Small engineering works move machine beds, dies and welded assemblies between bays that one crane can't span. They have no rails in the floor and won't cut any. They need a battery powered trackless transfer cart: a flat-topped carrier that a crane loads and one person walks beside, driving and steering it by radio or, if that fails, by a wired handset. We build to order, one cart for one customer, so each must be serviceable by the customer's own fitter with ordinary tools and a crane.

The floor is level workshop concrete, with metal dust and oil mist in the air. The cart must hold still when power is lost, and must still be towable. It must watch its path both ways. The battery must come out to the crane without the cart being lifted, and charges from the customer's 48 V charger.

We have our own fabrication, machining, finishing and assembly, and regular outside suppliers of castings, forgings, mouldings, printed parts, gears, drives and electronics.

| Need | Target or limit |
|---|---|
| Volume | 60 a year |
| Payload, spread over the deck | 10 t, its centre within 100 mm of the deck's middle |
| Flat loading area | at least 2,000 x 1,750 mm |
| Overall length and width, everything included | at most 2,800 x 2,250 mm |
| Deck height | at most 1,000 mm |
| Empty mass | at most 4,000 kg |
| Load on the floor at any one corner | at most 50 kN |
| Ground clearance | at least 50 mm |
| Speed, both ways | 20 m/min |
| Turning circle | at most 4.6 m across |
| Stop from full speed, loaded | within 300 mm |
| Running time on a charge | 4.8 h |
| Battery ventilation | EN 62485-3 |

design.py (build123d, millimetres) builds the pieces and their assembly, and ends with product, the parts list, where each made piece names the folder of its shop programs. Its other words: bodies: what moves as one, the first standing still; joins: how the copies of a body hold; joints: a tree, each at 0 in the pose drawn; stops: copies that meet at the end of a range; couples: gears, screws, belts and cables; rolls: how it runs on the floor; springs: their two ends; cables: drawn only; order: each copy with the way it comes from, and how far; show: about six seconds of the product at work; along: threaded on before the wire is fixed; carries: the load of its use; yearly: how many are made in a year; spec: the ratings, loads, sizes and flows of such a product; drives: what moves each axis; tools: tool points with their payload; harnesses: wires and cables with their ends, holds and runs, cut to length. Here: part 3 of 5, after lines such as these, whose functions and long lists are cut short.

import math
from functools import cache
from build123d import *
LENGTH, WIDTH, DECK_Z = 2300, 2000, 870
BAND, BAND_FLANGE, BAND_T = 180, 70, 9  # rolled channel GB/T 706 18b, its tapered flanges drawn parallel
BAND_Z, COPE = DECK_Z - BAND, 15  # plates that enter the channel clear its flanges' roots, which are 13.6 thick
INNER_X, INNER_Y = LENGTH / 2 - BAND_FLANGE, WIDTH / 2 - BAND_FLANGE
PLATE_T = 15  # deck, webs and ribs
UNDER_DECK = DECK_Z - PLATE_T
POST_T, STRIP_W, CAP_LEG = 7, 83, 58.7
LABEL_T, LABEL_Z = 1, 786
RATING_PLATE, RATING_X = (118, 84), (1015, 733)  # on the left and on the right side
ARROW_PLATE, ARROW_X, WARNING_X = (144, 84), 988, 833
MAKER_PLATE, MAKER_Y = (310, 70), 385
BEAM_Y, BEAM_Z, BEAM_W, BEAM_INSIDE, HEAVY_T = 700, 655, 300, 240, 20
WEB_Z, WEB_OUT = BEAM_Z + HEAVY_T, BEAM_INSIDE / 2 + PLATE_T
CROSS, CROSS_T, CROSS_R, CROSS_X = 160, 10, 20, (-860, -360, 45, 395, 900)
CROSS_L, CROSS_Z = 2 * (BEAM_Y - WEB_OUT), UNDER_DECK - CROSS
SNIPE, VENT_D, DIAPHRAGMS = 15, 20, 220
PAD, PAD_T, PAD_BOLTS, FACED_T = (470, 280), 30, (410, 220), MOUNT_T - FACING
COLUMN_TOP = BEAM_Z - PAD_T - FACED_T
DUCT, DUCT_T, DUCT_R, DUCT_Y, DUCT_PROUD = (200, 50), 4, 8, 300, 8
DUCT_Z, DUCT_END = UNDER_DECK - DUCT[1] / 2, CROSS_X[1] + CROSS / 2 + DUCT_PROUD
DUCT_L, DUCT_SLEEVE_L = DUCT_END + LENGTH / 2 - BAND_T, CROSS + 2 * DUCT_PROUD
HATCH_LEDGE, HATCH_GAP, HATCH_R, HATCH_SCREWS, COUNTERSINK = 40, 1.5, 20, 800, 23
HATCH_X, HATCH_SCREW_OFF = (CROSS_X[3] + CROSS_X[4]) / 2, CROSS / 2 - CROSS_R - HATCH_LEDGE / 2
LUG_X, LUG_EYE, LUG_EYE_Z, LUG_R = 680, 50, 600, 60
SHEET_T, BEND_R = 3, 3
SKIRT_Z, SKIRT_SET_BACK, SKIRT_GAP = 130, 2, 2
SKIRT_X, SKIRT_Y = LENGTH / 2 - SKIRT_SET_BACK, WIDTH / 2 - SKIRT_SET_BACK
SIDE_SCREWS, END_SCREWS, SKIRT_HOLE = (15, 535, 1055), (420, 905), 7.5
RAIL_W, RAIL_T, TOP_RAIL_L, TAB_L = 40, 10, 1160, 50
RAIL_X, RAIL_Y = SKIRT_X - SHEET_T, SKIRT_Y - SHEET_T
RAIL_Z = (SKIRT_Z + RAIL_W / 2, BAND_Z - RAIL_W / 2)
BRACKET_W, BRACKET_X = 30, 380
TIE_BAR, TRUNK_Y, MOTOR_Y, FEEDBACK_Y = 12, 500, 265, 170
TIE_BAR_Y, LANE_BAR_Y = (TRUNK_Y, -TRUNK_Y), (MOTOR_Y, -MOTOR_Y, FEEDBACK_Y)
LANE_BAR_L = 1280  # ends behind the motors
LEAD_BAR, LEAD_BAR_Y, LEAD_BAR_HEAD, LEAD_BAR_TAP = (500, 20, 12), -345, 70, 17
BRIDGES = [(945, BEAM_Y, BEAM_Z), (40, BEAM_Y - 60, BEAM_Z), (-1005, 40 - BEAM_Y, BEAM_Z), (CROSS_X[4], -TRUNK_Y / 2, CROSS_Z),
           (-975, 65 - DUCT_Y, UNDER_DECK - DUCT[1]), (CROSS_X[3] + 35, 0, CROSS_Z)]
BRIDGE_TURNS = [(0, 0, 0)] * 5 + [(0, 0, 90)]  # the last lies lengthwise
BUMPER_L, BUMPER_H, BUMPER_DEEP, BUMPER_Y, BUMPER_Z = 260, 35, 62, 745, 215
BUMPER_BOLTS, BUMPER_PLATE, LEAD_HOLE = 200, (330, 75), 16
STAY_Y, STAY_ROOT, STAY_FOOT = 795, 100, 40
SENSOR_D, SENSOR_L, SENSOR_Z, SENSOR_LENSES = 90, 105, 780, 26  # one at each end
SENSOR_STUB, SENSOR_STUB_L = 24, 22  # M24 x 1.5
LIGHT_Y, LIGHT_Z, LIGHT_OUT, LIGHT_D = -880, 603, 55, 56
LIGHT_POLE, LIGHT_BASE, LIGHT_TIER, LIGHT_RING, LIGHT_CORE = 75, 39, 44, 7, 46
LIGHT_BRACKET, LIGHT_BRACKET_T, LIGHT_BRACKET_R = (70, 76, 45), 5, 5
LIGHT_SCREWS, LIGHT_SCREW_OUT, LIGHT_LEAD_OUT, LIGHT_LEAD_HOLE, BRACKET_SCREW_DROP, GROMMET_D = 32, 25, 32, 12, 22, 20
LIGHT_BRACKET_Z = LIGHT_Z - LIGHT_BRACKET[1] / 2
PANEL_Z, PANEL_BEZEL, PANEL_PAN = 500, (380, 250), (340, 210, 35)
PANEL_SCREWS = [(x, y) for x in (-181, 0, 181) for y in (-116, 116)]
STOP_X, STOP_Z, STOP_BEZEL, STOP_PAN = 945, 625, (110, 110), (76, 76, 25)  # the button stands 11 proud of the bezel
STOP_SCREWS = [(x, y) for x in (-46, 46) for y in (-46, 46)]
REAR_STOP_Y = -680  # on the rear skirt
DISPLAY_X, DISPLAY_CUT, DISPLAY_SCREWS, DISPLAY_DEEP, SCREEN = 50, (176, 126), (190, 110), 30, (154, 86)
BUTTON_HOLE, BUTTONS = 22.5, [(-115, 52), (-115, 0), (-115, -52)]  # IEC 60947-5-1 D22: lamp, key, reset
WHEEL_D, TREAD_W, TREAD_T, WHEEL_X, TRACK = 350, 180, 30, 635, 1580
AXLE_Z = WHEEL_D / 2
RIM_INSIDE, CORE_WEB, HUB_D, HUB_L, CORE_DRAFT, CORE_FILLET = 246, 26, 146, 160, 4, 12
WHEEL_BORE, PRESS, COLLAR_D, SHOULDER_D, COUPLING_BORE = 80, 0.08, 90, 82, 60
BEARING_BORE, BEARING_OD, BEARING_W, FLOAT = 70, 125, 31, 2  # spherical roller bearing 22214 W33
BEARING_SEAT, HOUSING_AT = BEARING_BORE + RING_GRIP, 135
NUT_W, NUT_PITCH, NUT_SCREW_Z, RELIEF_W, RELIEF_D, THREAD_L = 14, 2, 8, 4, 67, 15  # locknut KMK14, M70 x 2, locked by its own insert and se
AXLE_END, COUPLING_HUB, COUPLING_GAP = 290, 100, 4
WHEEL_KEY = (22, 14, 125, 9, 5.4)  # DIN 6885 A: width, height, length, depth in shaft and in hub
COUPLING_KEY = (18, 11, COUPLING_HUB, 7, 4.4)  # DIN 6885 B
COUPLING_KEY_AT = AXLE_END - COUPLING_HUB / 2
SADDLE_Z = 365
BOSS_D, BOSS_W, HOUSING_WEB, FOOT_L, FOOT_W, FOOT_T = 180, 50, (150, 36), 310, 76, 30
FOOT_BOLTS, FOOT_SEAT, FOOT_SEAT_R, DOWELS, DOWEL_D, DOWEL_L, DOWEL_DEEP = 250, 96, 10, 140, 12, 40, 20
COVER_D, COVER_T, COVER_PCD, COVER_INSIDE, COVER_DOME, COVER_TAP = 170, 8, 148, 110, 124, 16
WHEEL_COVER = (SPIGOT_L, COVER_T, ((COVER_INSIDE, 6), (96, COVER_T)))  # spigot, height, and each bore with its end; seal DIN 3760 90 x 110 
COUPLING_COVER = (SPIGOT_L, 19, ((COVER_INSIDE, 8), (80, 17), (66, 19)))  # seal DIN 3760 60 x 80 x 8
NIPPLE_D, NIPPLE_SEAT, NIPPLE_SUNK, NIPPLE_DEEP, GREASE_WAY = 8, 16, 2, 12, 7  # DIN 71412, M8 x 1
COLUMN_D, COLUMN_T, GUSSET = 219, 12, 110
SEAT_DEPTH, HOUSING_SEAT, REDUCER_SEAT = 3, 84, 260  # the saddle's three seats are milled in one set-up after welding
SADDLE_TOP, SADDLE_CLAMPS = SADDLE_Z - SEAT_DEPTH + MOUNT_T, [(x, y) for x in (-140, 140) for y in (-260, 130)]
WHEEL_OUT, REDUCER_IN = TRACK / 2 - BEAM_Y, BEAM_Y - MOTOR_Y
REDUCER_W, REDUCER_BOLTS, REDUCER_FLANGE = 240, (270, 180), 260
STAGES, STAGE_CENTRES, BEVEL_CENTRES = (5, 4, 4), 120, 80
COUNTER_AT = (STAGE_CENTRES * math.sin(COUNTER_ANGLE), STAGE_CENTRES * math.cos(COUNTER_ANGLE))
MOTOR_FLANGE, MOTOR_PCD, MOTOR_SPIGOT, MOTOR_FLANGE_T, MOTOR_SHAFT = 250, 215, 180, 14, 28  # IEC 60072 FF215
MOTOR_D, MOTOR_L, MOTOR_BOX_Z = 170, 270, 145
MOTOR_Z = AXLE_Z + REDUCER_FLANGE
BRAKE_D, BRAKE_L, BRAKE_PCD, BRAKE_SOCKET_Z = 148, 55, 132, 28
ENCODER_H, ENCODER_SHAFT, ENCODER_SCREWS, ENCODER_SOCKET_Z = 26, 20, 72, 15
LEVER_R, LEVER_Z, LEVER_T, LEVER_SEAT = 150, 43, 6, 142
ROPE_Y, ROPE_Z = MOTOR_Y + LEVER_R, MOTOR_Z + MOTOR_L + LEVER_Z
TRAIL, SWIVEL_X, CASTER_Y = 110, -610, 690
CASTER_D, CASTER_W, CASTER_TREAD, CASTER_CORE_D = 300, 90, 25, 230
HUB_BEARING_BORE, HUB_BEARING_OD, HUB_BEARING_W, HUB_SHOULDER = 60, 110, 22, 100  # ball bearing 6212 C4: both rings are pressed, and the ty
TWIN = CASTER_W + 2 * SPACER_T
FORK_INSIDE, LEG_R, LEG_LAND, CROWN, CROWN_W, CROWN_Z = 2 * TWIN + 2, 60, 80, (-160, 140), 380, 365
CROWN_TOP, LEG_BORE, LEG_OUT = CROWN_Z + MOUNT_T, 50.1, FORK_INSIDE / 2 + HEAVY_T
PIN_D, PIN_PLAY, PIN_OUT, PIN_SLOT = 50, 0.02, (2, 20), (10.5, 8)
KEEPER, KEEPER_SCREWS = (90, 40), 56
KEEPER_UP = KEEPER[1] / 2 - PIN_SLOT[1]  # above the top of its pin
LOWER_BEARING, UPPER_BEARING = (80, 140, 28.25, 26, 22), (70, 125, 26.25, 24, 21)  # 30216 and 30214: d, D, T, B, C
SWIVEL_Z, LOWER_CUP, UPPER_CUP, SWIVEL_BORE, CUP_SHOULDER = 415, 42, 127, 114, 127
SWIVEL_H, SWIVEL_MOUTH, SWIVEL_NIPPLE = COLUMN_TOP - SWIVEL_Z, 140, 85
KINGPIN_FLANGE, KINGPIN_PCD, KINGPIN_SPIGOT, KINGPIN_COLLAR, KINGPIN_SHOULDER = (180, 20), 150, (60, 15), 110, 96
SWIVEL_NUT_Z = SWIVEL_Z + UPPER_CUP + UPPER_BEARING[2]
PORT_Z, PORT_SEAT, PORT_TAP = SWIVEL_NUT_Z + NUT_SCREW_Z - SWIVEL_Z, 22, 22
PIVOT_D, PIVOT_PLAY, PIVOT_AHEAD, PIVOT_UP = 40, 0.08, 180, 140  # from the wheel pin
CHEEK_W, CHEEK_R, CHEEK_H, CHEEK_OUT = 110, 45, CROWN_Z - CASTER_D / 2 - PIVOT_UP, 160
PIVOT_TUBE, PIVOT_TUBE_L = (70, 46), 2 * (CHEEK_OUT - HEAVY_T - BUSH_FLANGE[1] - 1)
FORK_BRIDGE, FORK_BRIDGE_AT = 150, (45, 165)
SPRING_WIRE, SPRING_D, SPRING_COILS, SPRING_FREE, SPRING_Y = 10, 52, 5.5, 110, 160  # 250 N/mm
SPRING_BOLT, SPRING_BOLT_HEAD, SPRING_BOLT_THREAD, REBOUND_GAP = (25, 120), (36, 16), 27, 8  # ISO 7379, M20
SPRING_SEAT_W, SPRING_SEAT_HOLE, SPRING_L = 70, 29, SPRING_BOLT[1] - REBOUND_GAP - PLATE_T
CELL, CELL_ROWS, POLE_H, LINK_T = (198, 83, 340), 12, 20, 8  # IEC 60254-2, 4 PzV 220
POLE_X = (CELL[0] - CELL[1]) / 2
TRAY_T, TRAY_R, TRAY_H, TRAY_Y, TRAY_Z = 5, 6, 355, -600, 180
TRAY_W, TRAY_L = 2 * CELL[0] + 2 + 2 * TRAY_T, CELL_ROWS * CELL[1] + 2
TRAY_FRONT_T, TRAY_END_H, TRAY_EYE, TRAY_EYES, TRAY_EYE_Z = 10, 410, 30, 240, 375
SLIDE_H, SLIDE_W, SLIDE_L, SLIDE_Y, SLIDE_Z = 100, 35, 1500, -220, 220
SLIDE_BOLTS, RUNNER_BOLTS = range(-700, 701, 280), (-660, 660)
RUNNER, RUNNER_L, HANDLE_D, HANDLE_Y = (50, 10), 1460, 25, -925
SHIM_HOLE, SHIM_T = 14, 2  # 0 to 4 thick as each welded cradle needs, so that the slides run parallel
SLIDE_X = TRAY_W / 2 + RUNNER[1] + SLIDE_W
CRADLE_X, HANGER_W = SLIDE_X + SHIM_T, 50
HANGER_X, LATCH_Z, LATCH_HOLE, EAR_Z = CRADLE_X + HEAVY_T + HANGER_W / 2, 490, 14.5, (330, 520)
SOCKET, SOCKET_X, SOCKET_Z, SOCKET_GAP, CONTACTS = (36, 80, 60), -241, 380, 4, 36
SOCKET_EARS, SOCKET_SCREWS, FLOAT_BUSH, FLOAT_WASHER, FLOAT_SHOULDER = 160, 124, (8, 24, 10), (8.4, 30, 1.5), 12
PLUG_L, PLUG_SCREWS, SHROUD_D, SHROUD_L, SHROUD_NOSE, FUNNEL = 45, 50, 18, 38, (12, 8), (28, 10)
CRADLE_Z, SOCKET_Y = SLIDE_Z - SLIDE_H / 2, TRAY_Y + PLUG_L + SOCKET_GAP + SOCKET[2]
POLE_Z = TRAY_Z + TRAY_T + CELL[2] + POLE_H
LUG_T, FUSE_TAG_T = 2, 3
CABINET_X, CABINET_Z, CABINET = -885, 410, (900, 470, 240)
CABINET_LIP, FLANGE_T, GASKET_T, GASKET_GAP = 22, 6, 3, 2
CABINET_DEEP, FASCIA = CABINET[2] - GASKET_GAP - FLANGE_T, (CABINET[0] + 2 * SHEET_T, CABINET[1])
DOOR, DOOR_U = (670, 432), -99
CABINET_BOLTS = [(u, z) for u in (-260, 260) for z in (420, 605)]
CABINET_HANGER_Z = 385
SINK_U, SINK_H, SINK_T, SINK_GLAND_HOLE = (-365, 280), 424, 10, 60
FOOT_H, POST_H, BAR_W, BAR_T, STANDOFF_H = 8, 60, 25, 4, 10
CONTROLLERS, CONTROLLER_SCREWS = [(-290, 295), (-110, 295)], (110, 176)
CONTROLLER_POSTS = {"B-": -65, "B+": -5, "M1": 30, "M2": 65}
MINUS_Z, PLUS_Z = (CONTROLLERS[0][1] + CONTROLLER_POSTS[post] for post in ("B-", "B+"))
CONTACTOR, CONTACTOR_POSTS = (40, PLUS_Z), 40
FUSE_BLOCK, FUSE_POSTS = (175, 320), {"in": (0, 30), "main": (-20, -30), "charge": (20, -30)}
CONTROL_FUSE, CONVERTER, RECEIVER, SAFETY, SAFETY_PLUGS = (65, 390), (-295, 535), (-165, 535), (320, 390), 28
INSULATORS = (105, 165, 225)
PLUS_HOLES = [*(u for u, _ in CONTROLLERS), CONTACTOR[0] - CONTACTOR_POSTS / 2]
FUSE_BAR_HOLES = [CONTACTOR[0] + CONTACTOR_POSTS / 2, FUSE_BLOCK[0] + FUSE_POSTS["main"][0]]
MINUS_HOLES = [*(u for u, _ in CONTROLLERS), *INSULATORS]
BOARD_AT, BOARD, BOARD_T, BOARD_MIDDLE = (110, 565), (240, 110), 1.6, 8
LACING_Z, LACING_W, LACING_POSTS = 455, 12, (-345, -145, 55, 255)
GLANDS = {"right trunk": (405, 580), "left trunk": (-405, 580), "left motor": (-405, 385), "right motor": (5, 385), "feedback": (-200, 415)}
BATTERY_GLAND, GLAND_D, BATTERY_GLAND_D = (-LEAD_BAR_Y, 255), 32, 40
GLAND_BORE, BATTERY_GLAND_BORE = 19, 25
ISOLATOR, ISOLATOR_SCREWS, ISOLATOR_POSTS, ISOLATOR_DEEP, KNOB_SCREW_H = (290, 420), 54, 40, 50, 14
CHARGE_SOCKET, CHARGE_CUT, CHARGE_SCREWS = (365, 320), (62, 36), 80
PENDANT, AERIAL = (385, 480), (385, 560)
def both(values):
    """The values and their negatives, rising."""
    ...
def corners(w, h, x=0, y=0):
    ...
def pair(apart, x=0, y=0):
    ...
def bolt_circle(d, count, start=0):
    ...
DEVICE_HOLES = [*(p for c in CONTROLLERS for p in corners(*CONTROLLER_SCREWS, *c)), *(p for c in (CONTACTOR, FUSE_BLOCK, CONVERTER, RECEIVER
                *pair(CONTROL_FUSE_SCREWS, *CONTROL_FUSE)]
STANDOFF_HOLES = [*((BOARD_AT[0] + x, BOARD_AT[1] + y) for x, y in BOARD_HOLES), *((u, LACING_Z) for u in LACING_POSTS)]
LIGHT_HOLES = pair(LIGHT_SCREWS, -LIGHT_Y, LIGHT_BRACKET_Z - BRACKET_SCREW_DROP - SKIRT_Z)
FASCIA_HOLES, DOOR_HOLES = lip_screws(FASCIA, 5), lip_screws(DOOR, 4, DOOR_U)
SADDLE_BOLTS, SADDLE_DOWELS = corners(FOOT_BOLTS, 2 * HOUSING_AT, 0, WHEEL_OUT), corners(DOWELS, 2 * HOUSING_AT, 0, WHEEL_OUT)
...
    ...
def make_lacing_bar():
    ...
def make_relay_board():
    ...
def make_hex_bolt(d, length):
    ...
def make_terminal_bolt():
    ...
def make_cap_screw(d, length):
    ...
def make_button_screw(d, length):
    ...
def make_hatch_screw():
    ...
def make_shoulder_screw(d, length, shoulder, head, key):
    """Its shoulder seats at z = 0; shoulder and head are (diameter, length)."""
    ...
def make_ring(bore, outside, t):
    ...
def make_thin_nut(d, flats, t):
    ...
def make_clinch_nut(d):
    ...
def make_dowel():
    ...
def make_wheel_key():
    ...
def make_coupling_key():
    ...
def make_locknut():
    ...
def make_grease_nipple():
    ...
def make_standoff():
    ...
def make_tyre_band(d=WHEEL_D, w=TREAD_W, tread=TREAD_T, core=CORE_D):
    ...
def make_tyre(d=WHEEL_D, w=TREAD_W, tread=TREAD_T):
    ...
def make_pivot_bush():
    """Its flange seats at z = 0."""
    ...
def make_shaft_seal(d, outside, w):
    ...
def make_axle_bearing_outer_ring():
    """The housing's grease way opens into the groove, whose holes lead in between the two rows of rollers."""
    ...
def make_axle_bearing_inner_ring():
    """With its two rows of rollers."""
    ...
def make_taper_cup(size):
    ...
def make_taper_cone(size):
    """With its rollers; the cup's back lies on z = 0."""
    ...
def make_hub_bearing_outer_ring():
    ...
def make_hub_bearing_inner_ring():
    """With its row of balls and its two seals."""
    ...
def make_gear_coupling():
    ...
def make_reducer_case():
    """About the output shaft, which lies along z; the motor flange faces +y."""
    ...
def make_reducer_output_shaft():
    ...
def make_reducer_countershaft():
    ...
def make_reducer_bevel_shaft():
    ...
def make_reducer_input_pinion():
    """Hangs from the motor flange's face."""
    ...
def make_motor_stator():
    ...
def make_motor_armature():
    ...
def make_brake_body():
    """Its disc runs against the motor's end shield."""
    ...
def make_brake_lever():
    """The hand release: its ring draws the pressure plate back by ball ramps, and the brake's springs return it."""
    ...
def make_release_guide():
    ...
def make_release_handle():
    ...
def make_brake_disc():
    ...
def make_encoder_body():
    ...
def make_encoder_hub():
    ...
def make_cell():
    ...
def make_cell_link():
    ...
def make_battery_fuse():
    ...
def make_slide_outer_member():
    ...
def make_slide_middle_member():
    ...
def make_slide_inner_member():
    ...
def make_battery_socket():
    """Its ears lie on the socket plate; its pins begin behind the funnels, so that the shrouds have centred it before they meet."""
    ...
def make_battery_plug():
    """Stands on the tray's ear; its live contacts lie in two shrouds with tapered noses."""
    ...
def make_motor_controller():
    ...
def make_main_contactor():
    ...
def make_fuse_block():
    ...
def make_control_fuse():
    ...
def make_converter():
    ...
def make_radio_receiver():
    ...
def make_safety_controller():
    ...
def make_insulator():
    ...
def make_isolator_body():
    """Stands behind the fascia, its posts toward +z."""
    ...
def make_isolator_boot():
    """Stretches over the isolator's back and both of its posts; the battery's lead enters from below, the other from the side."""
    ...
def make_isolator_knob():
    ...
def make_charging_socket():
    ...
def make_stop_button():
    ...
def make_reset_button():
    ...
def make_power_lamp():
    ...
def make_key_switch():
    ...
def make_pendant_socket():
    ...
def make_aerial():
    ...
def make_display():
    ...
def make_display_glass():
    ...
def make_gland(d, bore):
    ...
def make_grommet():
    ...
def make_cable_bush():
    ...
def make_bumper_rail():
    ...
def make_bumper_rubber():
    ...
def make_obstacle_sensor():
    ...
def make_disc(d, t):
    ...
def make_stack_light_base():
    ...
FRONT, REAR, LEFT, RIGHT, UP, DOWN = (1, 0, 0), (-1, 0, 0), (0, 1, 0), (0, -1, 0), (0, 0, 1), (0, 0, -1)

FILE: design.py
SIDES, ENDS, FLIP = (LEFT, RIGHT), (FRONT, REAR), Rot(0, 180, 0)
SINK_FACE = SHEET_T + SINK_T - CABINET_X
FASCIA_H = CABINET[2] - SINK_T  # the fascia's front, above the heat-sink plate


def facing(way, u, z, out):
    """A place that looks along way: u to the right as seen from there, z above the floor, out from the cart's middle."""
    right = Vector(-way[1], way[0])
    return Location(Plane(right * u + Vector(way) * out + Vector(0, 0, z), x_dir=right, z_dir=way))


def in_cabinet(u, z, h=0):
    """A place h in front of the heat-sink plate."""
    return facing(REAR, u, z, SINK_FACE + h)


def spread(places, points, z=0):
    return [place * Pos(x, y, z) for place in places for x, y in points]


def each(places, *steps_):
    return [place * step for place in places for step in steps_]


def both_ways(z):
    """Two places that look away from each other, z from the middle."""
    return FLIP * Pos(0, 0, z), Pos(0, 0, z)


CORNERS = [Pos(x, y) * Rot(0, 0, a) for x, y, a in ((INNER_X, INNER_Y, 0), (-INNER_X, INNER_Y, 90), (-INNER_X, -INNER_Y, 180), (INNER_X, -INNER_Y, 270))]
DRIVES = [Pos(WHEEL_X, BEAM_Y), Pos(WHEEL_X, -BEAM_Y) * Rot(0, 0, 180)]
CASTERS = [Pos(SWIVEL_X, CASTER_Y), Pos(SWIVEL_X, -CASTER_Y)]
SWIVELS = [caster * Pos(0, 0, SWIVEL_Z) * Rot(0, 0, turn) for caster, turn in zip(CASTERS, (90, -90))]  # nipples and ports outward, toward the lug recesses
AXLES = each(DRIVES, facing(LEFT, 0, AXLE_Z, WHEEL_OUT))
HOUSINGS = each(AXLES, *both_ways(HOUSING_AT))
AXLE_BEARINGS = each(AXLES, FLIP * Pos(0, 0, HOUSING_AT), Pos(0, 0, HOUSING_AT + FLOAT))
WHEEL_COVERS, OUTER_COVERS = (each(HOUSINGS, way) for way in both_ways(BOSS_W / 2))
REDUCERS = each(DRIVES, facing(LEFT, 0, AXLE_Z, -REDUCER_IN))
MOTORS = [Pos(WHEEL_X, y, MOTOR_Z) for y in (MOTOR_Y, -MOTOR_Y)]
BRAKES = each(DRIVES, Pos(0, -REDUCER_IN, MOTOR_Z + MOTOR_L))
RELEASES = [facing(REAR, u, ROPE_Z, LENGTH / 2) for u in both([ROPE_Y])]
HUBS = each(CASTERS, facing(RIGHT, -TRAIL, CASTER_D / 2, 0))
CASTER_WHEELS = each(HUBS, *[Pos(0, 0, z) for z in both([TWIN / 2])])
PIVOTS = each(HUBS, Pos(PIVOT_AHEAD, PIVOT_UP))
SPRINGS = each(CASTERS, *[Pos(-TRAIL, s * SPRING_Y, CROWN_Z - SPRING_L) * Rot(0, 0, turn) for s, turn in ((1, 0), (-1, 180))])
KEEPERS = each(HUBS, Pos(0, PIN_D / 2 + KEEPER_UP, LEG_OUT)) + each(PIVOTS, Pos(0, PIVOT_D / 2 + KEEPER_UP, CHEEK_OUT))
LOWER_BEARINGS, UPPER_BEARINGS = each(CASTERS, Pos(0, 0, SWIVEL_Z + LOWER_CUP) * FLIP), each(CASTERS, Pos(0, 0, SWIVEL_Z + UPPER_CUP))
HUB_BEARINGS = each(CASTER_WHEELS, *both_ways(CASTER_W / 2 - HUB_BEARING_W))
PAD_BOLT_PLACES, CASTER_BOLT_PLACES = (each(spread(units, corners(*PAD_BOLTS), COLUMN_TOP), FLIP) for units in (DRIVES, CASTERS))
FOOT_BOLT_PLACES = each(spread(DRIVES, SADDLE_BOLTS, SADDLE_Z - FOOT_T), FLIP)
ROW_Y = [TRAY_Y + 1 + CELL[1] * (row + 0.5) for row in range(CELL_ROWS)]
LINKS = [Pos(s * (CELL[0] / 2 + POLE_X * (-1) ** row), y + CELL[1] / 2, POLE_Z) * Rot(0, 0, 90) for s in (-1, 1) for row, y in enumerate(ROW_Y[:-1])]
BATTERY_FUSE = Pos(0, ROW_Y[-1], POLE_Z)
END_POLES = [Pos(x, y, POLE_Z) for x, y in pair(CELL[1], 0, ROW_Y[0])]
SLIDES = [Pos(0, SLIDE_Y) * facing(way, 0, SLIDE_Z, -SLIDE_X) * Rot(0, 0, turn) for way, turn in zip(ENDS, (180, 0))]
TRAY_BOLTS = [facing(RIGHT, x, LATCH_Z, TRAY_FRONT_T - TRAY_Y) for x in both([HANGER_X])]
BATTERY_SOCKET, BATTERY_PLUG = facing(RIGHT, SOCKET_X, SOCKET_Z, -SOCKET_Y), facing(LEFT, -SOCKET_X, SOCKET_Z, TRAY_Y)
FLOATS = spread([BATTERY_SOCKET], [(0, y) for y in both([SOCKET_SCREWS / 2])])
BUMPERS = [facing(end, u, BUMPER_Z, RAIL_X) for end in ENDS for u in (-BUMPER_Y, BUMPER_Y)]
SENSORS = [facing(end, 0, SENSOR_Z, LENGTH / 2) for end in ENDS]
LIGHT = Pos(-SKIRT_X - LIGHT_OUT, LIGHT_Y, LIGHT_Z)
LIGHT_TIERS = [LIGHT * Pos(0, 0, LIGHT_POLE + LIGHT_BASE + k * (LIGHT_TIER + LIGHT_RING)) for k in (0, 1)]
PANEL, SIDE_STOP = facing(LEFT, 0, PANEL_Z, SKIRT_Y), facing(LEFT, -STOP_X, STOP_Z, SKIRT_Y)
POCKET_FLOOR = SHEET_T - PANEL_PAN[2]
LAMP, KEY_SWITCH, RESET = spread([PANEL], BUTTONS, POCKET_FLOOR)
DISPLAY = PANEL * Pos(DISPLAY_X, 0, POCKET_FLOOR)
STOP_BUTTONS = [SIDE_STOP * Pos(0, 0, SHEET_T - STOP_PAN[2]), facing(REAR, -REAR_STOP_Y, STOP_Z, SKIRT_X)]
PANEL_UNITS = [LAMP, KEY_SWITCH, RESET, *STOP_BUTTONS, in_cabinet(*PENDANT, FASCIA_H), in_cabinet(*AERIAL, FASCIA_H)]
BRIDGE_PLACES = [Location(at, turn) for at, turn in zip(BRIDGES, BRIDGE_TURNS)]
GLAND_PLACES = [facing(REAR, u, z, -CABINET_X) for u, z in [*GLANDS.values(), BATTERY_GLAND]]
ISOLATOR_BODY = in_cabinet(*ISOLATOR, FASCIA_H - SHEET_T) * FLIP
MOTOR_POSTS = [(u, z + CONTROLLER_POSTS[post]) for u, z in CONTROLLERS for post in ("M1", "M2")]
FUSE_TERMINALS = {name: (FUSE_BLOCK[0] + u, FUSE_BLOCK[1] + z) for name, (u, z) in FUSE_POSTS.items()}

TERMINALS = [*(in_cabinet(u, PLUS_Z, POST_H + BAR_T) for u in PLUS_HOLES), *(in_cabinet(u, MINUS_Z, POST_H + BAR_T + LUG_T * (u in INSULATORS)) for u in MINUS_HOLES),
             *(in_cabinet(u, z, POST_H + LUG_T) for u, z in [*MOTOR_POSTS, FUSE_TERMINALS["in"], FUSE_TERMINALS["charge"]]), *(in_cabinet(u, PLUS_Z, POST_H + BAR_T) for u in FUSE_BAR_HOLES),
             *(ISOLATOR_BODY * Pos(0, y, ISOLATOR_DEEP + LUG_T) for y in both([ISOLATOR_POSTS / 2]))]
POCKET_SCREW_PLACES = spread([PANEL], PANEL_SCREWS, SHEET_T) + spread([SIDE_STOP], STOP_SCREWS, SHEET_T)
CABINET_FRONT = in_cabinet(0, CABINET_Z, FASCIA_H)
LIP_SCREW_PLACES = spread([CABINET_FRONT], DOOR_HOLES, GASKET_GAP + SHEET_T) + spread([CABINET_FRONT], FASCIA_HOLES)
CHARGE_SCREW_PLACES = [in_cabinet(u, z, FASCIA_H + FOOT_H) for u, z in pair(CHARGE_SCREWS, *CHARGE_SOCKET)]
REAR_SKIRT = facing(REAR, 0, SKIRT_Z, RAIL_X)
SKIRT_SCREW_PLACES = [facing(way, u, z, out) for ways, screws, out in ((SIDES, SIDE_SCREWS, SKIRT_Y), (ENDS, END_SCREWS, SKIRT_X)) for way in ways for u in both(screws) for z in RAIL_Z]

if __name__ == "__main__":
    assembly = Compound(children=[
        Pos(0, 0, UNDER_DECK) * make_deck_plate(),  # Deck plate-1
        Pos(HATCH_X, 0, UNDER_DECK) * make_motor_hatch(),  # Motor hatch-1
        *[p * make_hatch_screw() for p in spread([Pos(HATCH_X, 0)], HATCH_HOLES, DECK_Z - (COUNTERSINK - 2.24 * 10) / 2)],  # Hatch screw
        *[facing(side, 0, DECK_Z - BAND / 2, WIDTH / 2) * FLIP * make_side_channel() for side in SIDES],  # Side channel
        facing(FRONT, 0, DECK_Z - BAND / 2, LENGTH / 2) * FLIP * make_front_channel(),  # Front channel-1
        facing(REAR, 0, DECK_Z - BAND / 2, LENGTH / 2) * FLIP * make_rear_channel(),  # Rear channel-1
        *[facing(side, 0, WEB_Z, BEAM_Y + y) * make_beam_web() for side in SIDES for y in (-WEB_OUT, BEAM_INSIDE / 2)],  # Beam web
        *[Pos(0, y, BEAM_Z) * make_beam_flange() for y in (BEAM_Y, -BEAM_Y)],  # Beam flange
        *[facing(FRONT, y, (UNDER_DECK + WEB_Z) / 2, x + dx - PLATE_T / 2) * make_diaphragm() for y in (BEAM_Y, -BEAM_Y) for x in (WHEEL_X, SWIVEL_X) for dx in both([DIAPHRAGMS / 2])],  # Diaphragm
        *[facing(FRONT, s * (WIDTH / 2 - BAND_T + BEAM_Y + WEB_OUT) / 2, (UNDER_DECK + BAND_Z + COPE) / 2, x - PLATE_T / 2) * make_outrigger() for s in (1, -1) for x in CROSS_X[1:4]],  # Outrigger
        *[Pos(x, 0, CROSS_Z + CROSS / 2) * Rot(0, 0, 90) * make_vented_cross_member() for x in CROSS_X[:3]],  # Vented cross member
        *[Pos(x, 0, CROSS_Z + CROSS / 2) * Rot(0, 0, turn) * make_cross_member() for x, turn in zip(CROSS_X[3:], (90, -90))],  # Cross member
        *[Pos(DUCT_END - DUCT_L / 2, y, DUCT_Z) * make_vent_duct() for y in both([DUCT_Y])],  # Vent duct
        *[Pos(CROSS_X[2], y, DUCT_Z) * make_vent_sleeve() for y in both([DUCT_Y])],  # Vent sleeve
        *[facing(FRONT, y, z, (CROSS_X[0] + CROSS_X[3]) / 2) * make_rope_tube() for y, z in ROPE_HOLES],  # Rope tube
        *[facing(way, INNER_Y, LUG_EYE_Z, x - HEAVY_T / 2) * make_lifting_lug() for way in ENDS for x in both([LUG_X])],  # Lifting lug
        *[p * make_wheel_pad() for p in each(DRIVES + CASTERS, Pos(0, 0, BEAM_Z) * FLIP)],  # Wheel pad
        *[p * make_corner_post() for p in each(CORNERS, Pos(0, 0, SKIRT_Z))],  # Corner post
        *[p * make_corner_strip() for p in each(CORNERS, Rot(0, 0, 45) * facing(FRONT, 0, (DECK_Z + SKIRT_Z) / 2, (BAND_FLANGE + POST_T) / math.sqrt(2) - SHEET_T))],  # Corner strip
        *[p * make_corner_cap() for p in each(CORNERS, Pos(POST_T, POST_T, DECK_Z - TRAY_T))],  # Corner cap
        *[facing(side, 0, RAIL_Z[0], RAIL_Y - RAIL_T) * make_side_rail() for side in SIDES],  # Side rail
        *[facing(side, 0, RAIL_Z[1], RAIL_Y - RAIL_T) * make_top_rail() for side in SIDES],  # Top rail
        *[facing(side, u, RAIL_Z[1], RAIL_Y - RAIL_T) * make_skirt_tab() for side in SIDES for u in both(SIDE_SCREWS[2:])],  # Skirt tab
        *[facing(end, 0, z, RAIL_X - RAIL_T) * make_end_rail() for end in ENDS for z in RAIL_Z],  # End rail
        *[facing(way, s * u, (BAND_Z + SKIRT_Z) / 2, out - 2 * RAIL_T) * Rot(0, 0, 90) * make_skirt_bracket()
          for ways, u, out in ((SIDES, BRACKET_X, RAIL_Y), (ENDS, TRUNK_Y, RAIL_X)) for way in ways for s in (-1, 1)],  # Skirt bracket
        *[p * way * make_bumper_plate() for p, way in zip(BUMPERS, [FLIP, Pos(0, 0, -RAIL_T)] * 2)],  # Bumper plate
        *[facing(side, INNER_X, BEAM_Z, y - HEAVY_T / 2) * make_bumper_stay() for side in SIDES[::-1] for y in (STAY_Y, -STAY_Y)],  # Bumper stay
        *[facing(FRONT, 0, SLIDE_Z, x) * make_cradle_rail() for x in (-CRADLE_X - HEAVY_T, CRADLE_X)],  # Cradle rail
        *[facing(RIGHT, x, (BEAM_Z + CRADLE_Z) / 2, out) * Rot(0, 0, 90) * make_cradle_hanger() for out in (TRAY_Y, -TRAY_Y - HEAVY_T) for x in both([HANGER_X])],  # Cradle hanger
        BATTERY_SOCKET * Pos(0, 0, -RAIL_T) * make_socket_plate(),  # Socket plate-1
        *[facing(REAR, u, (CROSS_Z + CABINET_HANGER_Z) / 2, -CABINET_X - PLATE_T) * Rot(0, 0, 90) * make_cabinet_hanger() for u, _ in CABINET_BOLTS[::2]],  # Cabinet hanger
        *[Pos(0, y, CROSS_Z - TIE_BAR) * make_tie_bar() for y in TIE_BAR_Y],  # Tie bar
        *[Pos(CROSS_X[0] + LANE_BAR_L / 2, y, CROSS_Z - TIE_BAR) * make_lane_bar() for y in LANE_BAR_Y],  # Lane bar
        *[p * facing(FRONT, 0, 0, -TRAY_T / 2) * make_tie_bridge() for p in BRIDGE_PLACES],  # Tie bridge
        Pos(-CRADLE_X - HEAVY_T / 2, LEAD_BAR_Y, CRADLE_Z - LEAD_BAR[2]) * make_lead_bar(),  # Lead bar-1
        *[Pos(-CRADLE_X - HEAVY_T / 2, y, CRADLE_Z - LEAD_BAR[2]) * FLIP * make_hex_bolt(8, 25) for y, _ in LEAD_BAR_BOLTS],  # Lead bar bolt
        *[facing(side, u, LABEL_Z, WIDTH / 2) * make_rating_plate() for side, u in zip(SIDES, RATING_X)],  # Rating plate
        *[facing(side, u, LABEL_Z, WIDTH / 2) * make_direction_plate() for side, u in zip(SIDES, both([ARROW_X]))],  # Direction plate
        facing(LEFT, -WARNING_X, LABEL_Z, WIDTH / 2) * make_direction_plate(),  # Warning plate-1
        facing(FRONT, MAKER_Y, LABEL_Z, LENGTH / 2) * make_maker_plate(),  # Maker plate-1

        *[p * make_battery_skirt() for p in (facing(RIGHT, 0, SKIRT_Z, RAIL_Y), facing(LEFT, 0, SKIRT_Z, -SKIRT_Y))],  # Battery skirt
        facing(LEFT, 0, SKIRT_Z, RAIL_Y) * make_panel_skirt(),  # Panel skirt-1
        facing(FRONT, 0, SKIRT_Z, RAIL_X) * make_front_skirt(),  # Front skirt-1
        REAR_SKIRT * make_rear_skirt(),  # Rear skirt-1
        *[p * make_button_screw(6, 12) for p in SKIRT_SCREW_PLACES],  # Skirt screw
        *[p * make_button_screw(6, 12) for p in spread([REAR_SKIRT], LIGHT_HOLES, SHEET_T + LIGHT_BRACKET_T)],  # Skirt screw
        *[p * FLIP * make_clinch_nut(6) for p in spread([REAR_SKIRT], LIGHT_HOLES)],  # Bracket nut
        PANEL * make_panel_bezel(),  # Panel bezel-1
        PANEL * Pos(0, 0, -PANEL_PAN[2]) * make_panel_pan(),  # Panel pan-1
        SIDE_STOP * make_stop_bezel(),  # Stop bezel-1
        SIDE_STOP * Pos(0, 0, -STOP_PAN[2]) * make_stop_pan(),  # Stop pan-1
        *[p * make_button_screw(5, 10) for p in POCKET_SCREW_PLACES],  # Panel screw
        *[p * FLIP * make_button_screw(5, 10) for p in spread([DISPLAY], corners(*DISPLAY_SCREWS), -SHEET_T)],  # Panel screw
        *[p * make_button_screw(5, 10) for p in LIP_SCREW_PLACES],  # Panel screw
        *[in_cabinet(u, z, FASCIA_H) * make_button_screw(5, 10) for u, z in pair(ISOLATOR_SCREWS, *ISOLATOR)],  # Panel screw
        *[p * make_clinch_nut(5) for p in each(POCKET_SCREW_PLACES, FLIP * Pos(0, 0, 2 * SHEET_T))],  # Clinch nut
        *[p * FLIP * make_clinch_nut(5) for p in spread([CABINET_FRONT], DOOR_HOLES, -SHEET_T) + each(CHARGE_SCREW_PLACES, Pos(0, 0, -FOOT_H - SHEET_T))],  # Clinch nut
        DISPLAY * make_display(),  # Display-1
        DISPLAY * Pos(0, 0, 8) * make_display_glass(),  # Display glass-1
        LAMP * make_power_lamp(),  # Power lamp-1
        KEY_SWITCH * make_key_switch(),  # Key switch-1
        RESET * make_reset_button(),  # Reset button-1
        *[p * make_stop_button() for p in STOP_BUTTONS],  # Emergency stop button
        *[p * make_thin_nut(22, 27, 6) for p in each(PANEL_UNITS, FLIP * Pos(0, 0, SHEET_T))],  # Panel nut
        *[p * make_bumper_rail() for p in BUMPERS],  # Bumper rail
        *[p * make_bumper_rubber() for p in BUMPERS],  # Bumper rubber
        *[p * FLIP * make_hex_bolt(8, 20) for p in spread(BUMPERS, pair(BUMPER_BOLTS), -RAIL_T)],  # Bumper bolt
        *[p * make_obstacle_sensor() for p in SENSORS],  # Obstacle sensor
        *[p * make_disc(18, 3) for p in spread(SENSORS, [(0, y) for y in both([SENSOR_LENSES / 2])], SENSOR_L - 4)],  # Sensor window
        *[p * make_thin_nut(SENSOR_STUB, 32, 6) for p in each(SENSORS, FLIP * Pos(0, 0, BAND_T))],  # Sensor nut
        *[p * make_release_guide() for p in RELEASES],  # Release guide
        *[p * make_release_handle() for p in RELEASES],  # Release handle
        *[p * make_thin_nut(SENSOR_STUB, 32, 6) for p in each(RELEASES, FLIP * Pos(0, 0, BAND_T))],  # Release nut
        facing(REAR, -LIGHT_Y, LIGHT_BRACKET_Z, SKIRT_X) * make_light_bracket(),  # Light bracket-1
        facing(REAR, -LIGHT_Y, LIGHT_BRACKET_Z, RAIL_X) * make_grommet(),  # Grommet-1
        LIGHT * Pos(LIGHT_OUT - LIGHT_LEAD_OUT, 0, -LIGHT_BRACKET_T) * make_cable_bush(),  # Cable bush-1
        LIGHT * make_stack_light_base(),  # Stack light base-1
        LIGHT_TIERS[0] * make_ring(LIGHT_CORE, LIGHT_D - 2, LIGHT_TIER),  # Stack light green-1
        LIGHT_TIERS[1] * make_ring(LIGHT_CORE, LIGHT_D - 2, LIGHT_TIER),  # Stack light red-1

        *[p * make_saddle_plate() for p in each(DRIVES, Pos(0, 0, SADDLE_Z - SEAT_DEPTH))],  # Saddle plate
        *[p * make_pedestal_column() for p in each(DRIVES, Pos(0, 0, SADDLE_TOP))],  # Pedestal column
        *[p * make_pedestal_plate() for p in each(DRIVES, Pos(0, 0, COLUMN_TOP))],  # Pedestal plate
        *[p * make_pedestal_gusset() for p in each(DRIVES, *[facing(way, COLUMN_D / 2, SADDLE_TOP, -PLATE_T / 2) for way in ENDS])],  # Pedestal gusset
        *[p * make_drive_axle() for p in AXLES],  # Drive axle
        *[p * make_drive_wheel_core() for p in AXLES],  # Drive wheel core
        *[p * make_tyre_band() for p in each(AXLES, Pos(0, 0, -TREAD_W / 2))],  # Tyre band
        *[p * make_tyre() for p in each(AXLES, Pos(0, 0, -TREAD_W / 2))],  # Tyre
        *[p * make_wheel_key() for p in each(AXLES, Pos(WHEEL_BORE / 2 - WHEEL_KEY[3], 0, 0))],  # Wheel key
        *[p * make_coupling_key() for p in each(AXLES, *[Rot(0, 0, turn) * Pos(COUPLING_BORE / 2 - COUPLING_KEY[3], 0, -COUPLING_KEY_AT) for turn in (0, 180)])],  # Coupling key
        *[p * make_axle_sleeve() for p in each(AXLES, Pos(0, 0, HUB_L / 2))],  # Axle sleeve
        *[p * make_bearing_housing() for p in HOUSINGS],  # Bearing housing
        *[p * make_axle_bearing_outer_ring() for p in AXLE_BEARINGS],  # Axle bearing outer ring
        *[p * make_axle_bearing_inner_ring() for p in AXLE_BEARINGS],  # Axle bearing inner ring
        *[p * make_locknut() for p in each(AXLE_BEARINGS, Pos(0, 0, BEARING_W / 2)) + each(CASTERS, Pos(0, 0, SWIVEL_NUT_Z))],  # Locknut
        *[p * make_wheel_side_cover() for p in WHEEL_COVERS],  # Wheel side cover
        *[p * make_coupling_side_cover() for p in OUTER_COVERS[::2]],  # Coupling side cover
        *[p * make_end_cover() for p in OUTER_COVERS[1::2]],  # End cover
        *[p * make_shaft_seal(90, 110, 12) for p in each(WHEEL_COVERS, Pos(0, 0, WHEEL_COVER[2][0][1]) * FLIP)],  # Wheel side seal
        *[p * make_shaft_seal(60, 80, 8) for p in each(OUTER_COVERS[::2], Pos(0, 0, COUPLING_COVER[2][1][1]) * FLIP)],  # Coupling side seal
        *[p * make_hex_bolt(8, 20) for p in spread(WHEEL_COVERS + OUTER_COVERS, bolt_circle(COVER_PCD, 4, 45), COVER_T)],  # Cover bolt
        *[p * make_grease_nipple() for p in each(HOUSINGS, Rot(0, 90, 0) * Pos(0, 0, BOSS_D / 2 - NIPPLE_SUNK))],  # Grease nipple
        *[p * make_dowel() for p in spread(DRIVES, SADDLE_DOWELS, SADDLE_TOP - DOWEL_L) + spread(DRIVES, REDUCER_DOWELS, SADDLE_TOP - DOWEL_L) + spread(DRIVES + CASTERS, PAD_DOWELS, COLUMN_TOP)],  # Dowel
        *[p * make_ring(21, 37, 3) for p in PAD_BOLT_PLACES + FOOT_BOLT_PLACES + CASTER_BOLT_PLACES],  # Washer
        *[p * make_hex_bolt(20, 55) for p in each(PAD_BOLT_PLACES + FOOT_BOLT_PLACES + CASTER_BOLT_PLACES, Pos(0, 0, 3))],  # Mounting bolt
        *[p * make_gear_coupling() for p in each(AXLES, Pos(0, 0, -AXLE_END - COUPLING_GAP / 2))],  # Gear coupling
        *[p * make_reducer_case() for p in REDUCERS],  # Reducer case
        *[p * make_reducer_output_shaft() for p in REDUCERS],  # Reducer output shaft
        *[p * make_reducer_countershaft() for p in each(REDUCERS, Pos(*COUNTER_AT))],  # Reducer countershaft
        *[p * make_reducer_bevel_shaft() for p in each(REDUCERS, Pos(0, STAGE_CENTRES))],  # Reducer bevel shaft
        *[p * make_reducer_input_pinion() for p in MOTORS],  # Reducer input pinion
        *[p * make_reducer_shim() for p in spread(DRIVES, REDUCER_DOWELS, SADDLE_Z)],  # Reducer shim
        *[p * make_hex_bolt(16, 50) for p in spread(DRIVES, corners(*REDUCER_BOLTS, 0, -REDUCER_IN), SADDLE_TOP)],  # Reducer bolt
        *[p * make_motor_stator() for p in MOTORS],  # Motor stator
        *[p * make_motor_armature() for p in MOTORS],  # Motor armature
        *[p * make_hex_bolt(12, 30) for p in spread(MOTORS, bolt_circle(MOTOR_PCD, 4, 45), MOTOR_FLANGE_T)],  # Motor bolt
        *[p * make_brake_body() for p in BRAKES],  # Brake body
        *[p * make_brake_lever() for p in each(BRAKES, Pos(0, 0, LEVER_Z))],  # Brake lever
        *[p * make_brake_disc() for p in each(MOTORS, Pos(0, 0, MOTOR_L))],  # Brake disc
        *[p * make_cap_screw(6, 65) for p in spread(BRAKES, bolt_circle(BRAKE_PCD, 3, 90), BRAKE_L)],  # Brake screw
        *[p * make_encoder_body() for p in each(BRAKES, Pos(0, 0, BRAKE_L))],  # Encoder body
        *[p * make_encoder_hub() for p in each(MOTORS, Pos(0, 0, MOTOR_L + BRAKE_L))],  # Encoder hub
        *[p * make_cap_screw(4, 10) for p in spread(BRAKES, pair(ENCODER_SCREWS), BRAKE_L + 2)],  # Encoder screw

        *[p * make_caster_plate() for p in each(CASTERS, Pos(0, 0, COLUMN_TOP))],  # Caster plate
        *[p * make_swivel_housing() for p in SWIVELS],  # Swivel housing
        *[p * make_grease_nipple() for p in each(SWIVELS, facing(FRONT, 0, SWIVEL_NIPPLE, COLUMN_D / 2 - NIPPLE_SUNK))],  # Grease nipple
        *[p * make_hex_bolt(12, 16) for p in each(SWIVELS, facing(FRONT, 0, PORT_Z, COLUMN_D / 2 - NIPPLE_SUNK))],  # Port screw
        *[p * make_taper_cup(LOWER_BEARING) for p in LOWER_BEARINGS],  # Lower bearing outer ring
        *[p * make_taper_cone(LOWER_BEARING) for p in LOWER_BEARINGS],  # Lower bearing inner ring
        *[p * make_taper_cup(UPPER_BEARING) for p in UPPER_BEARINGS],  # Upper bearing outer ring
        *[p * make_taper_cone(UPPER_BEARING) for p in UPPER_BEARINGS],  # Upper bearing inner ring
        *[p * make_shaft_seal(110, 140, 12) for p in each(CASTERS, Pos(0, 0, SWIVEL_Z))],  # Swivel seal
        *[p * make_kingpin() for p in each(CASTERS, Pos(0, 0, CROWN_TOP))],  # Kingpin
        *[p * FLIP * make_hex_bolt(12, 45) for p in spread(CASTERS, bolt_circle(KINGPIN_PCD, 8, 22.5), CROWN_Z)],  # Kingpin screw
        *[p * make_fork_crown() for p in each(CASTERS, Pos(0, 0, CROWN_Z))],  # Fork crown
        *[p * make_pivot_cheek() for p in each(PIVOTS, Pos(0, 0, -CHEEK_OUT), Pos(0, 0, CHEEK_OUT - HEAVY_T))],  # Pivot cheek
        *[p * make_pivot_pin() for p in PIVOTS],  # Pivot pin
        *[p * make_pivot_tube() for p in PIVOTS],  # Pivot tube
        *[p * make_pivot_bush() for p in each(PIVOTS, *both_ways(PIVOT_TUBE_L / 2))],  # Pivot bush
        *[p * make_fork_bridge() for p in each(HUBS, Pos(*FORK_BRIDGE_AT) * Rot(-90, 0, 0))],  # Fork bridge
        *[p * make_spring_seat() for p in each(SPRINGS, Pos(0, 0, -PLATE_T))],  # Spring seat
        *[p * make_caster_spring() for p in SPRINGS],  # Caster spring
        *[p * make_shoulder_screw(20, SPRING_BOLT_THREAD, SPRING_BOLT, SPRING_BOLT_HEAD, 12) for p in each(SPRINGS, Pos(0, 0, SPRING_L) * FLIP)],  # Rebound screw
        *[p * make_fork_leg() for p in each(HUBS, Pos(0, 0, -LEG_OUT), Pos(0, 0, FORK_INSIDE / 2))],  # Fork leg
        *[p * make_caster_pin() for p in HUBS],  # Caster pin
        *[p * make_keeper_plate() for p in KEEPERS],  # Keeper plate
        *[p * make_hex_bolt(10, 25) for p in spread(KEEPERS, pair(KEEPER_SCREWS), RAIL_T)],  # Keeper bolt
        *[p * make_caster_wheel_core() for p in CASTER_WHEELS],  # Caster wheel core
        *[p * make_tyre_band(CASTER_D, CASTER_W, CASTER_TREAD, CASTER_CORE_D) for p in each(CASTER_WHEELS, Pos(0, 0, -CASTER_W / 2))],  # Caster tyre band
        *[p * make_tyre(CASTER_D, CASTER_W, CASTER_TREAD) for p in each(CASTER_WHEELS, Pos(0, 0, -CASTER_W / 2))],  # Caster tyre
        *[p * make_hub_bearing_outer_ring() for p in HUB_BEARINGS],  # Hub bearing outer ring
        *[p * make_hub_bearing_inner_ring() for p in HUB_BEARINGS],  # Hub bearing inner ring

        *[p * make_side_spacer() for p in each(CASTER_WHEELS, *both_ways(CASTER_W / 2))],  # Side spacer

        *[p * make_slide_shim() for p in each(SLIDES, Pos(0, 0, -SHIM_T))],  # Slide shim
        *[p * make_slide_outer_member() for p in SLIDES],  # Slide outer member
        *[p * make_slide_middle_member() for p in SLIDES],  # Slide middle member
        *[p * make_slide_inner_member() for p in SLIDES],  # Slide inner member
        *[p * FLIP * make_hex_bolt(10, 30) for p in spread(SLIDES, [(x, 0) for x in SLIDE_BOLTS], -SHIM_T - HEAVY_T)],  # Slide bolt
        *[p * make_tray_runner() for p in each(SLIDES, Pos(0, 0, SLIDE_W))],  # Tray runner
        *[p * make_hex_bolt(10, 20) for p in spread(SLIDES, [(x, 0) for x in RUNNER_BOLTS], SLIDE_W + RUNNER[1])],  # Runner bolt
        facing(FRONT, HANDLE_Y, SLIDE_Z, 0) * make_tray_handle(),  # Tray handle-1
        Pos(0, TRAY_Y + TRAY_L / 2, TRAY_Z) * make_tray_body(),  # Tray body-1
        facing(RIGHT, 0, TRAY_Z, -TRAY_Y) * make_tray_front(),  # Tray front-1
        facing(LEFT, 0, TRAY_Z, TRAY_Y + TRAY_L) * make_tray_end(),  # Tray end-1
        *[p * make_hex_bolt(12, 30) for p in TRAY_BOLTS],  # Tray bolt
        *[Pos(x, y, TRAY_Z + TRAY_T) * make_cell() for x in both([CELL[0] / 2]) for y in ROW_Y],  # Battery cell
        *[p * make_cell_link() for p in LINKS],  # Cell link
        BATTERY_FUSE * make_battery_fuse(),  # Battery fuse-1
        *[p * make_hex_bolt(10, 20) for p in spread(LINKS, pair(CELL[1]), LINK_T) + spread([BATTERY_FUSE], pair(CELL[1]), FUSE_TAG_T) + each(END_POLES, Pos(0, 0, LUG_T))],  # Pole bolt
        BATTERY_SOCKET * make_battery_socket(),  # Battery socket-1
        *[p * make_ring(*FLOAT_BUSH) for p in FLOATS],  # Socket bush
        *[p * make_ring(*FLOAT_WASHER) for p in each(FLOATS, Pos(0, 0, FLOAT_BUSH[2]))],  # Socket washer
        *[p * make_shoulder_screw(6, 11, (FLOAT_BUSH[0], FLOAT_SHOULDER), (13, 5.5), 4) for p in FLOATS],  # Socket screw
        BATTERY_PLUG * make_battery_plug(),  # Battery plug-1
        *[BATTERY_PLUG * FLIP * Pos(0, y, TRAY_FRONT_T) * make_cap_screw(6, 20) for y in both([PLUG_SCREWS / 2])],  # Plug screw

        facing(REAR, 0, CABINET_Z, -CABINET_X) * make_cabinet_body(),  # Cabinet body-1
        *[facing(LEFT, -CABINET_X, CABINET_Z, y) * make_cabinet_side() for y in (CABINET[0] / 2, -FASCIA[0] / 2)],  # Cabinet side
        facing(REAR, 0, CABINET_Z, CABINET_DEEP - CABINET_X) * make_cabinet_flange(),  # Cabinet flange-1
        CABINET_FRONT * Pos(0, 0, -SHEET_T - GASKET_GAP) * make_fascia_gasket(),  # Fascia gasket-1
        CABINET_FRONT * Pos(0, 0, -SHEET_T) * make_cabinet_fascia(),  # Cabinet fascia-1
        CABINET_FRONT * make_cover_gasket(),  # Cover gasket-1
        CABINET_FRONT * Pos(DOOR_U, 0, GASKET_GAP) * make_cabinet_cover(),  # Cabinet cover-1
        in_cabinet(0, CABINET_Z, -SINK_T) * make_heat_sink_plate(),  # Heat sink plate-1
        *[in_cabinet(u, z) * make_hex_bolt(8, 25) for u, z in CABINET_BOLTS],  # Cabinet bolt
        *[p * FLIP * make_gland(GLAND_D, GLAND_BORE) for p in GLAND_PLACES[:-1]],  # Cable gland
        *[p * make_thin_nut(GLAND_D, 41, 7) for p in each(GLAND_PLACES[:-1], Pos(0, 0, SHEET_T))],  # Gland nut
        GLAND_PLACES[-1] * FLIP * make_gland(BATTERY_GLAND_D, BATTERY_GLAND_BORE),  # Large gland-1
        GLAND_PLACES[-1] * Pos(0, 0, SHEET_T) * make_thin_nut(BATTERY_GLAND_D, 50, 7),  # Large gland nut-1
        *[in_cabinet(u, z) * make_motor_controller() for u, z in CONTROLLERS],  # Motor controller
        in_cabinet(*CONTACTOR) * make_main_contactor(),  # Main contactor-1
        in_cabinet(*FUSE_BLOCK) * make_fuse_block(),  # Fuse block-1
        in_cabinet(*CONTROL_FUSE) * make_control_fuse(),  # Control fuse-1
        in_cabinet(*CONVERTER) * make_converter(),  # Converter-1
        in_cabinet(*RECEIVER) * make_radio_receiver(),  # Radio receiver-1
        in_cabinet(*SAFETY) * make_safety_controller(),  # Safety controller-1
        *[in_cabinet(u, z, FOOT_H) * make_cap_screw(5, 16) for u, z in DEVICE_HOLES],  # Device screw
        *[p * make_cap_screw(5, 16) for p in CHARGE_SCREW_PLACES],  # Device screw
        *[LIGHT * Pos(LIGHT_OUT - LIGHT_SCREW_OUT, y, FOOT_H) * make_cap_screw(5, 16) for y in both([LIGHT_SCREWS / 2])],  # Device screw
        *[in_cabinet(u, MINUS_Z) * make_insulator() for u in INSULATORS],  # Insulator
        in_cabinet(0, PLUS_Z, POST_H) * make_plus_bus_bar(),  # Plus bus bar-1
        in_cabinet(0, PLUS_Z, POST_H) * make_fuse_bus_bar(),  # Fuse bus bar-1
        in_cabinet(0, MINUS_Z, POST_H) * make_minus_bus_bar(),  # Minus bus bar-1
        *[p * make_terminal_bolt() for p in TERMINALS],  # Terminal bolt
        *[in_cabinet(u, z) * make_standoff() for u, z in STANDOFF_HOLES],  # Standoff
        in_cabinet(*BOARD_AT, STANDOFF_H) * make_relay_board(),  # Relay board-1
        in_cabinet(0, LACING_Z, STANDOFF_H) * make_lacing_bar(),  # Lacing bar-1
        *[in_cabinet(u, z, STANDOFF_H + (SHEET_T if z == LACING_Z else BOARD_T)) * make_button_screw(3, 8) for u, z in STANDOFF_HOLES],  # Board screw
        ISOLATOR_BODY * make_isolator_body(),  # Isolator body-1
        ISOLATOR_BODY * make_isolator_boot(),  # Isolator boot-1
        in_cabinet(*ISOLATOR, FASCIA_H) * make_isolator_knob(),  # Isolator knob-1
        in_cabinet(*ISOLATOR, FASCIA_H + KNOB_SCREW_H) * make_cap_screw(4, 40),  # Knob screw-1
        in_cabinet(*CHARGE_SOCKET, FASCIA_H) * make_charging_socket(),  # Charging socket-1
        in_cabinet(*PENDANT, FASCIA_H) * make_pendant_socket(),  # Pendant socket-1
        in_cabinet(*AERIAL, FASCIA_H) * make_aerial(),  # Aerial-1
    ])


# ---------------------------------------------------------------- Parts list

BLUE, YELLOW, GREY, BLACK, PALE = "#3a8cc4 paint", "#f4aa08 paint", "#62626a paint", "black paint", "light grey paint"
STEEL, ZINC = "mild steel S235", "zinc steel"


def made(material, finish, *names):
    return {name: {"folder": name.lower().replace(" ", "_"), "material": material, "finish": finish} for name in names}


def bought(name, material, finish, grams, *threads):
    return {"bought": name, "material": material, "finish": finish, "grams": grams, **({"threads": list(threads)} if threads else {})}


def thread(d, pitch, z0, z1, at=(0, 0), male=False):
    return {"male": male, "d": d, "pitch": pitch, "from": [*at, z0], "to": [*at, z1]}


def posts(points, top=POST_H):
    return [thread(8, 1.25, top, top - 18, p) for p in points]


REDUCER = "bevel-helical reducer 80:1, three stages, 2700 N m, output 60 x 100 with two keys, input flange FF215"
MOTOR = "permanent-magnet DC traction motor 48 V 2200 W, 1500 rpm, 14 N m, with thermal switch and suppressor"
BRAKE = "spring-applied brake 16 N m, 24 V, bore 25, 148 x 55, with rotary hand release and its switch, M8 socket and encoder seat"
ENCODER = "blind hollow-shaft incremental encoder 58 mm, 1024 lines, 5 V, M12 socket"
TYRE = "press-on polyurethane tyre 350 x 180, 95 Shore A, on a steel band bored 279.75"
CASTER_TYRE = "press-on polyurethane tyre 300 x 90, 95 Shore A, 2700 kg, on a steel band bored 229.8"
SLIDE = "heavy telescopic ball slide 100 x 35 x 1500, three members, travel 1450 between built-in stops, 750 kg a pair"
RELEASE = "turn-to-lock pull handle, stroke 30, with its wire rope"
STACK_LIGHT = "LED stack light 56 mm, red and green with flasher and buzzer, 24 V 5 W, on a pole"
BUMPER = "safety edge bumper 260 x 35 x 62 on a steel rail, with 8k2 end resistor, M8 socket"
LASER = "infrared laser obstacle sensor 24 V 4 W, field of view 100 x 70 degrees, range to 3 m, two PNP field outputs and a test input, M12 socket"
SWITCH = "battery isolator switch 48 V 250 A"
TOUCH_PANEL = "7 inch display with charge gauge, CAN, 24 V 6 W"
RACE, GROUND, NYLON = "bearing steel 100Cr6", "ground steel", "PA6"
UNIT_THREAD = thread(22, 1.5, 0, -14, male=True)

PIECES = {
    **made(STEEL, BLUE, "Deck plate", "Side channel", "Front channel", "Rear channel", "Beam web", "Beam flange", "Diaphragm", "Outrigger", "Cross member", "Lifting lug", "Wheel pad",
           "Vented cross member", "Vent duct", "Vent sleeve", "Rope tube", "Motor hatch", "Socket plate",
           "Corner post", "Corner strip", "Corner cap", "Side rail", "Top rail", "Skirt tab", "End rail", "Skirt bracket", "Bumper plate", "Bumper stay", "Cradle rail",
           "Cradle hanger", "Cabinet hanger", "Tie bar", "Lane bar", "Tie bridge", "Lead bar", "Panel bezel", "Panel pan", "Stop bezel", "Stop pan"),
    **made(STEEL, YELLOW, "Battery skirt", "Panel skirt", "Front skirt", "Rear skirt", "Light bracket"),
    **made(STEEL, GREY, "Saddle plate", "Pedestal column", "Pedestal plate", "Pedestal gusset", "Caster plate"),
    **made("structural steel S355", BLACK, "Fork crown", "Pivot cheek", "Pivot tube", "Fork leg", "Fork bridge", "Spring seat", "Caster wheel core"),
    **made("spring steel", BLACK, "Caster spring"),
    **made(STEEL, BLACK, "Keeper plate", "Tray body", "Tray front", "Tray end", "Tray runner", "Tray handle"),
    **made(STEEL, PALE, "Cabinet body", "Cabinet side", "Cabinet flange", "Cabinet cover", "Cabinet fascia"),
    **made("foam", "black rubber", "Fascia gasket", "Cover gasket"),  # closed-cell EPDM, self-adhesive
    **made(STEEL, ZINC, "Lacing bar", "Slide shim", "Reducer shim"),
    **made("structural steel S355", GREY, "Swivel housing"),
    **made("structural steel S355", "blackened steel", "Side spacer"),
    **made("alloy steel 42CrMo4", "steel", "Drive axle", "Axle sleeve", "Kingpin", "Caster pin", "Pivot pin"),
    **made("steel C45", "blackened steel", "Wheel side cover", "Coupling side cover", "End cover"),
    **made("cast steel", BLACK, "Drive wheel core"),
    **made("ductile iron", BLACK, "Bearing housing"),
    **made("aluminium 5052-H32", "aluminium", "Rating plate", "Maker plate"),
    **made("aluminium 5052-H32", "#d08a3a paint", "Direction plate"),
    "Warning plate": {"folder": "direction_plate", "material": "aluminium 5052-H32", "finish": "#e0952c paint"},
    **made("aluminium 6061-T6", "aluminium", "Heat sink plate"),
    **made("copper", "tin", "Plus bus bar", "Fuse bus bar", "Minus bus bar"),
    **made("FR4", "green", "Relay board"),
    **{name: {"bought": size} for name, size in {
        "Panel screw": "ISO7380 M5x10", "Board screw": "ISO7380 M3x8", "Device screw": "ISO4762 M5x16", "Plug screw": "ISO4762 M6x20", "Knob screw": "ISO4762 M4x40",
        "Washer": "ISO7089 M20", "Dowel": "ISO2338 12x40", "Clinch nut": "CLINCH M5", "Bracket nut": "CLINCH M6"}.items()},
    **{name: {"bought": f"{size} with thread lock"} for name, size in {
        "Encoder screw": "ISO4762 M4x10", "Brake screw": "ISO4762 M6x65", "Kingpin screw": "ISO4017 M12x45", "Port screw": "ISO4017 M12x16", "Bumper bolt": "ISO4017 M8x20",
        "Cover bolt": "ISO4017 M8x20", "Cabinet bolt": "ISO4017 M8x25", "Lead bar bolt": "ISO4017 M8x25", "Slide bolt": "ISO4017 M10x30",
        "Runner bolt": "ISO4017 M10x20", "Pole bolt": "ISO4017 M10x20", "Keeper bolt": "ISO4017 M10x25",
        "Tray bolt": "ISO4017 M12x30", "Motor bolt": "ISO4017 M12x30", "Reducer bolt": "ISO4017 M16x50", "Mounting bolt": "ISO4017 M20x55"}.items()},
    "Skirt screw": {"bought": "ISO7380 M6x12 with thread lock", "finish": YELLOW},
    "Hatch screw": {"bought": "ISO10642 M10x25 with thread lock", "finish": BLUE},
    "Rebound screw": bought("shoulder screw 25 x 120, M20, 12.9, with thread lock", "alloy steel 42CrMo4", "blackened steel", 650, thread(20, 2.5, 0, -SPRING_BOLT_THREAD, male=True)),
    "Socket screw": bought("shoulder screw 8 x 12, M6, 12.9", "alloy steel 42CrMo4", "blackened steel", 13, thread(6, 1, 0, -11, male=True)),
    "Socket washer": bought("large washer 8.4 x 30 x 1.5", STEEL, ZINC, 8),
    "Socket bush": bought("sponge rubber bush 8 x 24 x 10", "foam", "black rubber", 1),
    "Terminal bolt": bought("hexagon terminal screw M8 x 18 with captive locking washer", "bolt steel 23MnB4", ZINC, 15, thread(8, 1.25, 0, -16, male=True)),
    "Tyre": bought(TYRE, "polyurethane", "#4a4846 plastic", 6400),
    "Tyre band": bought(TYRE, "structural steel S355", BLACK, 6300),
    "Caster tyre": bought(CASTER_TYRE, "polyurethane", "#4a4846 plastic", 2300),
    "Caster tyre band": bought(CASTER_TYRE, "structural steel S355", BLACK, 5350),
    "Pivot bush": bought("flanged self-lubricating bronze bush 40 x 50 x 40", "phosphor bronze", "bronze", 285),
    "Wheel key": bought("parallel key DIN6885 A 22 x 14 x 125", "steel C45", "steel", 290),
    "Coupling key": bought("parallel key DIN6885 B 18 x 11 x 100", "steel C45", "steel", 155),
    **{f"{name} {ring} ring": bought(size, RACE, GROUND, g) for name, size, grams in (
        ("Axle bearing", "spherical roller bearing 22214 W33, 70 x 125 x 31", (600, 950)), ("Hub bearing", "sealed ball bearing 6212-2RS C4, 60 x 110 x 22", (340, 450)),
        ("Lower bearing", "taper roller bearing 30216, 80 x 140 x 28.25", (528, 1072)), ("Upper bearing", "taper roller bearing 30214, 70 x 125 x 26.25", (410, 840)))
       for ring, g in zip(("outer", "inner"), grams)},
    "Locknut": bought("bearing locknut KMK14, M70 x 2, with locking insert and set screw", "steel C45", "steel", 280, thread(BEARING_BORE, NUT_PITCH, 0, NUT_W)),
    "Wheel side seal": bought("rotary shaft seal 90 x 110 x 12, type A, nbr", "rubber NBR", "black rubber", 83),
    "Coupling side seal": bought("rotary shaft seal 60 x 80 x 8, type A, nbr", "rubber NBR", "black rubber", 38),
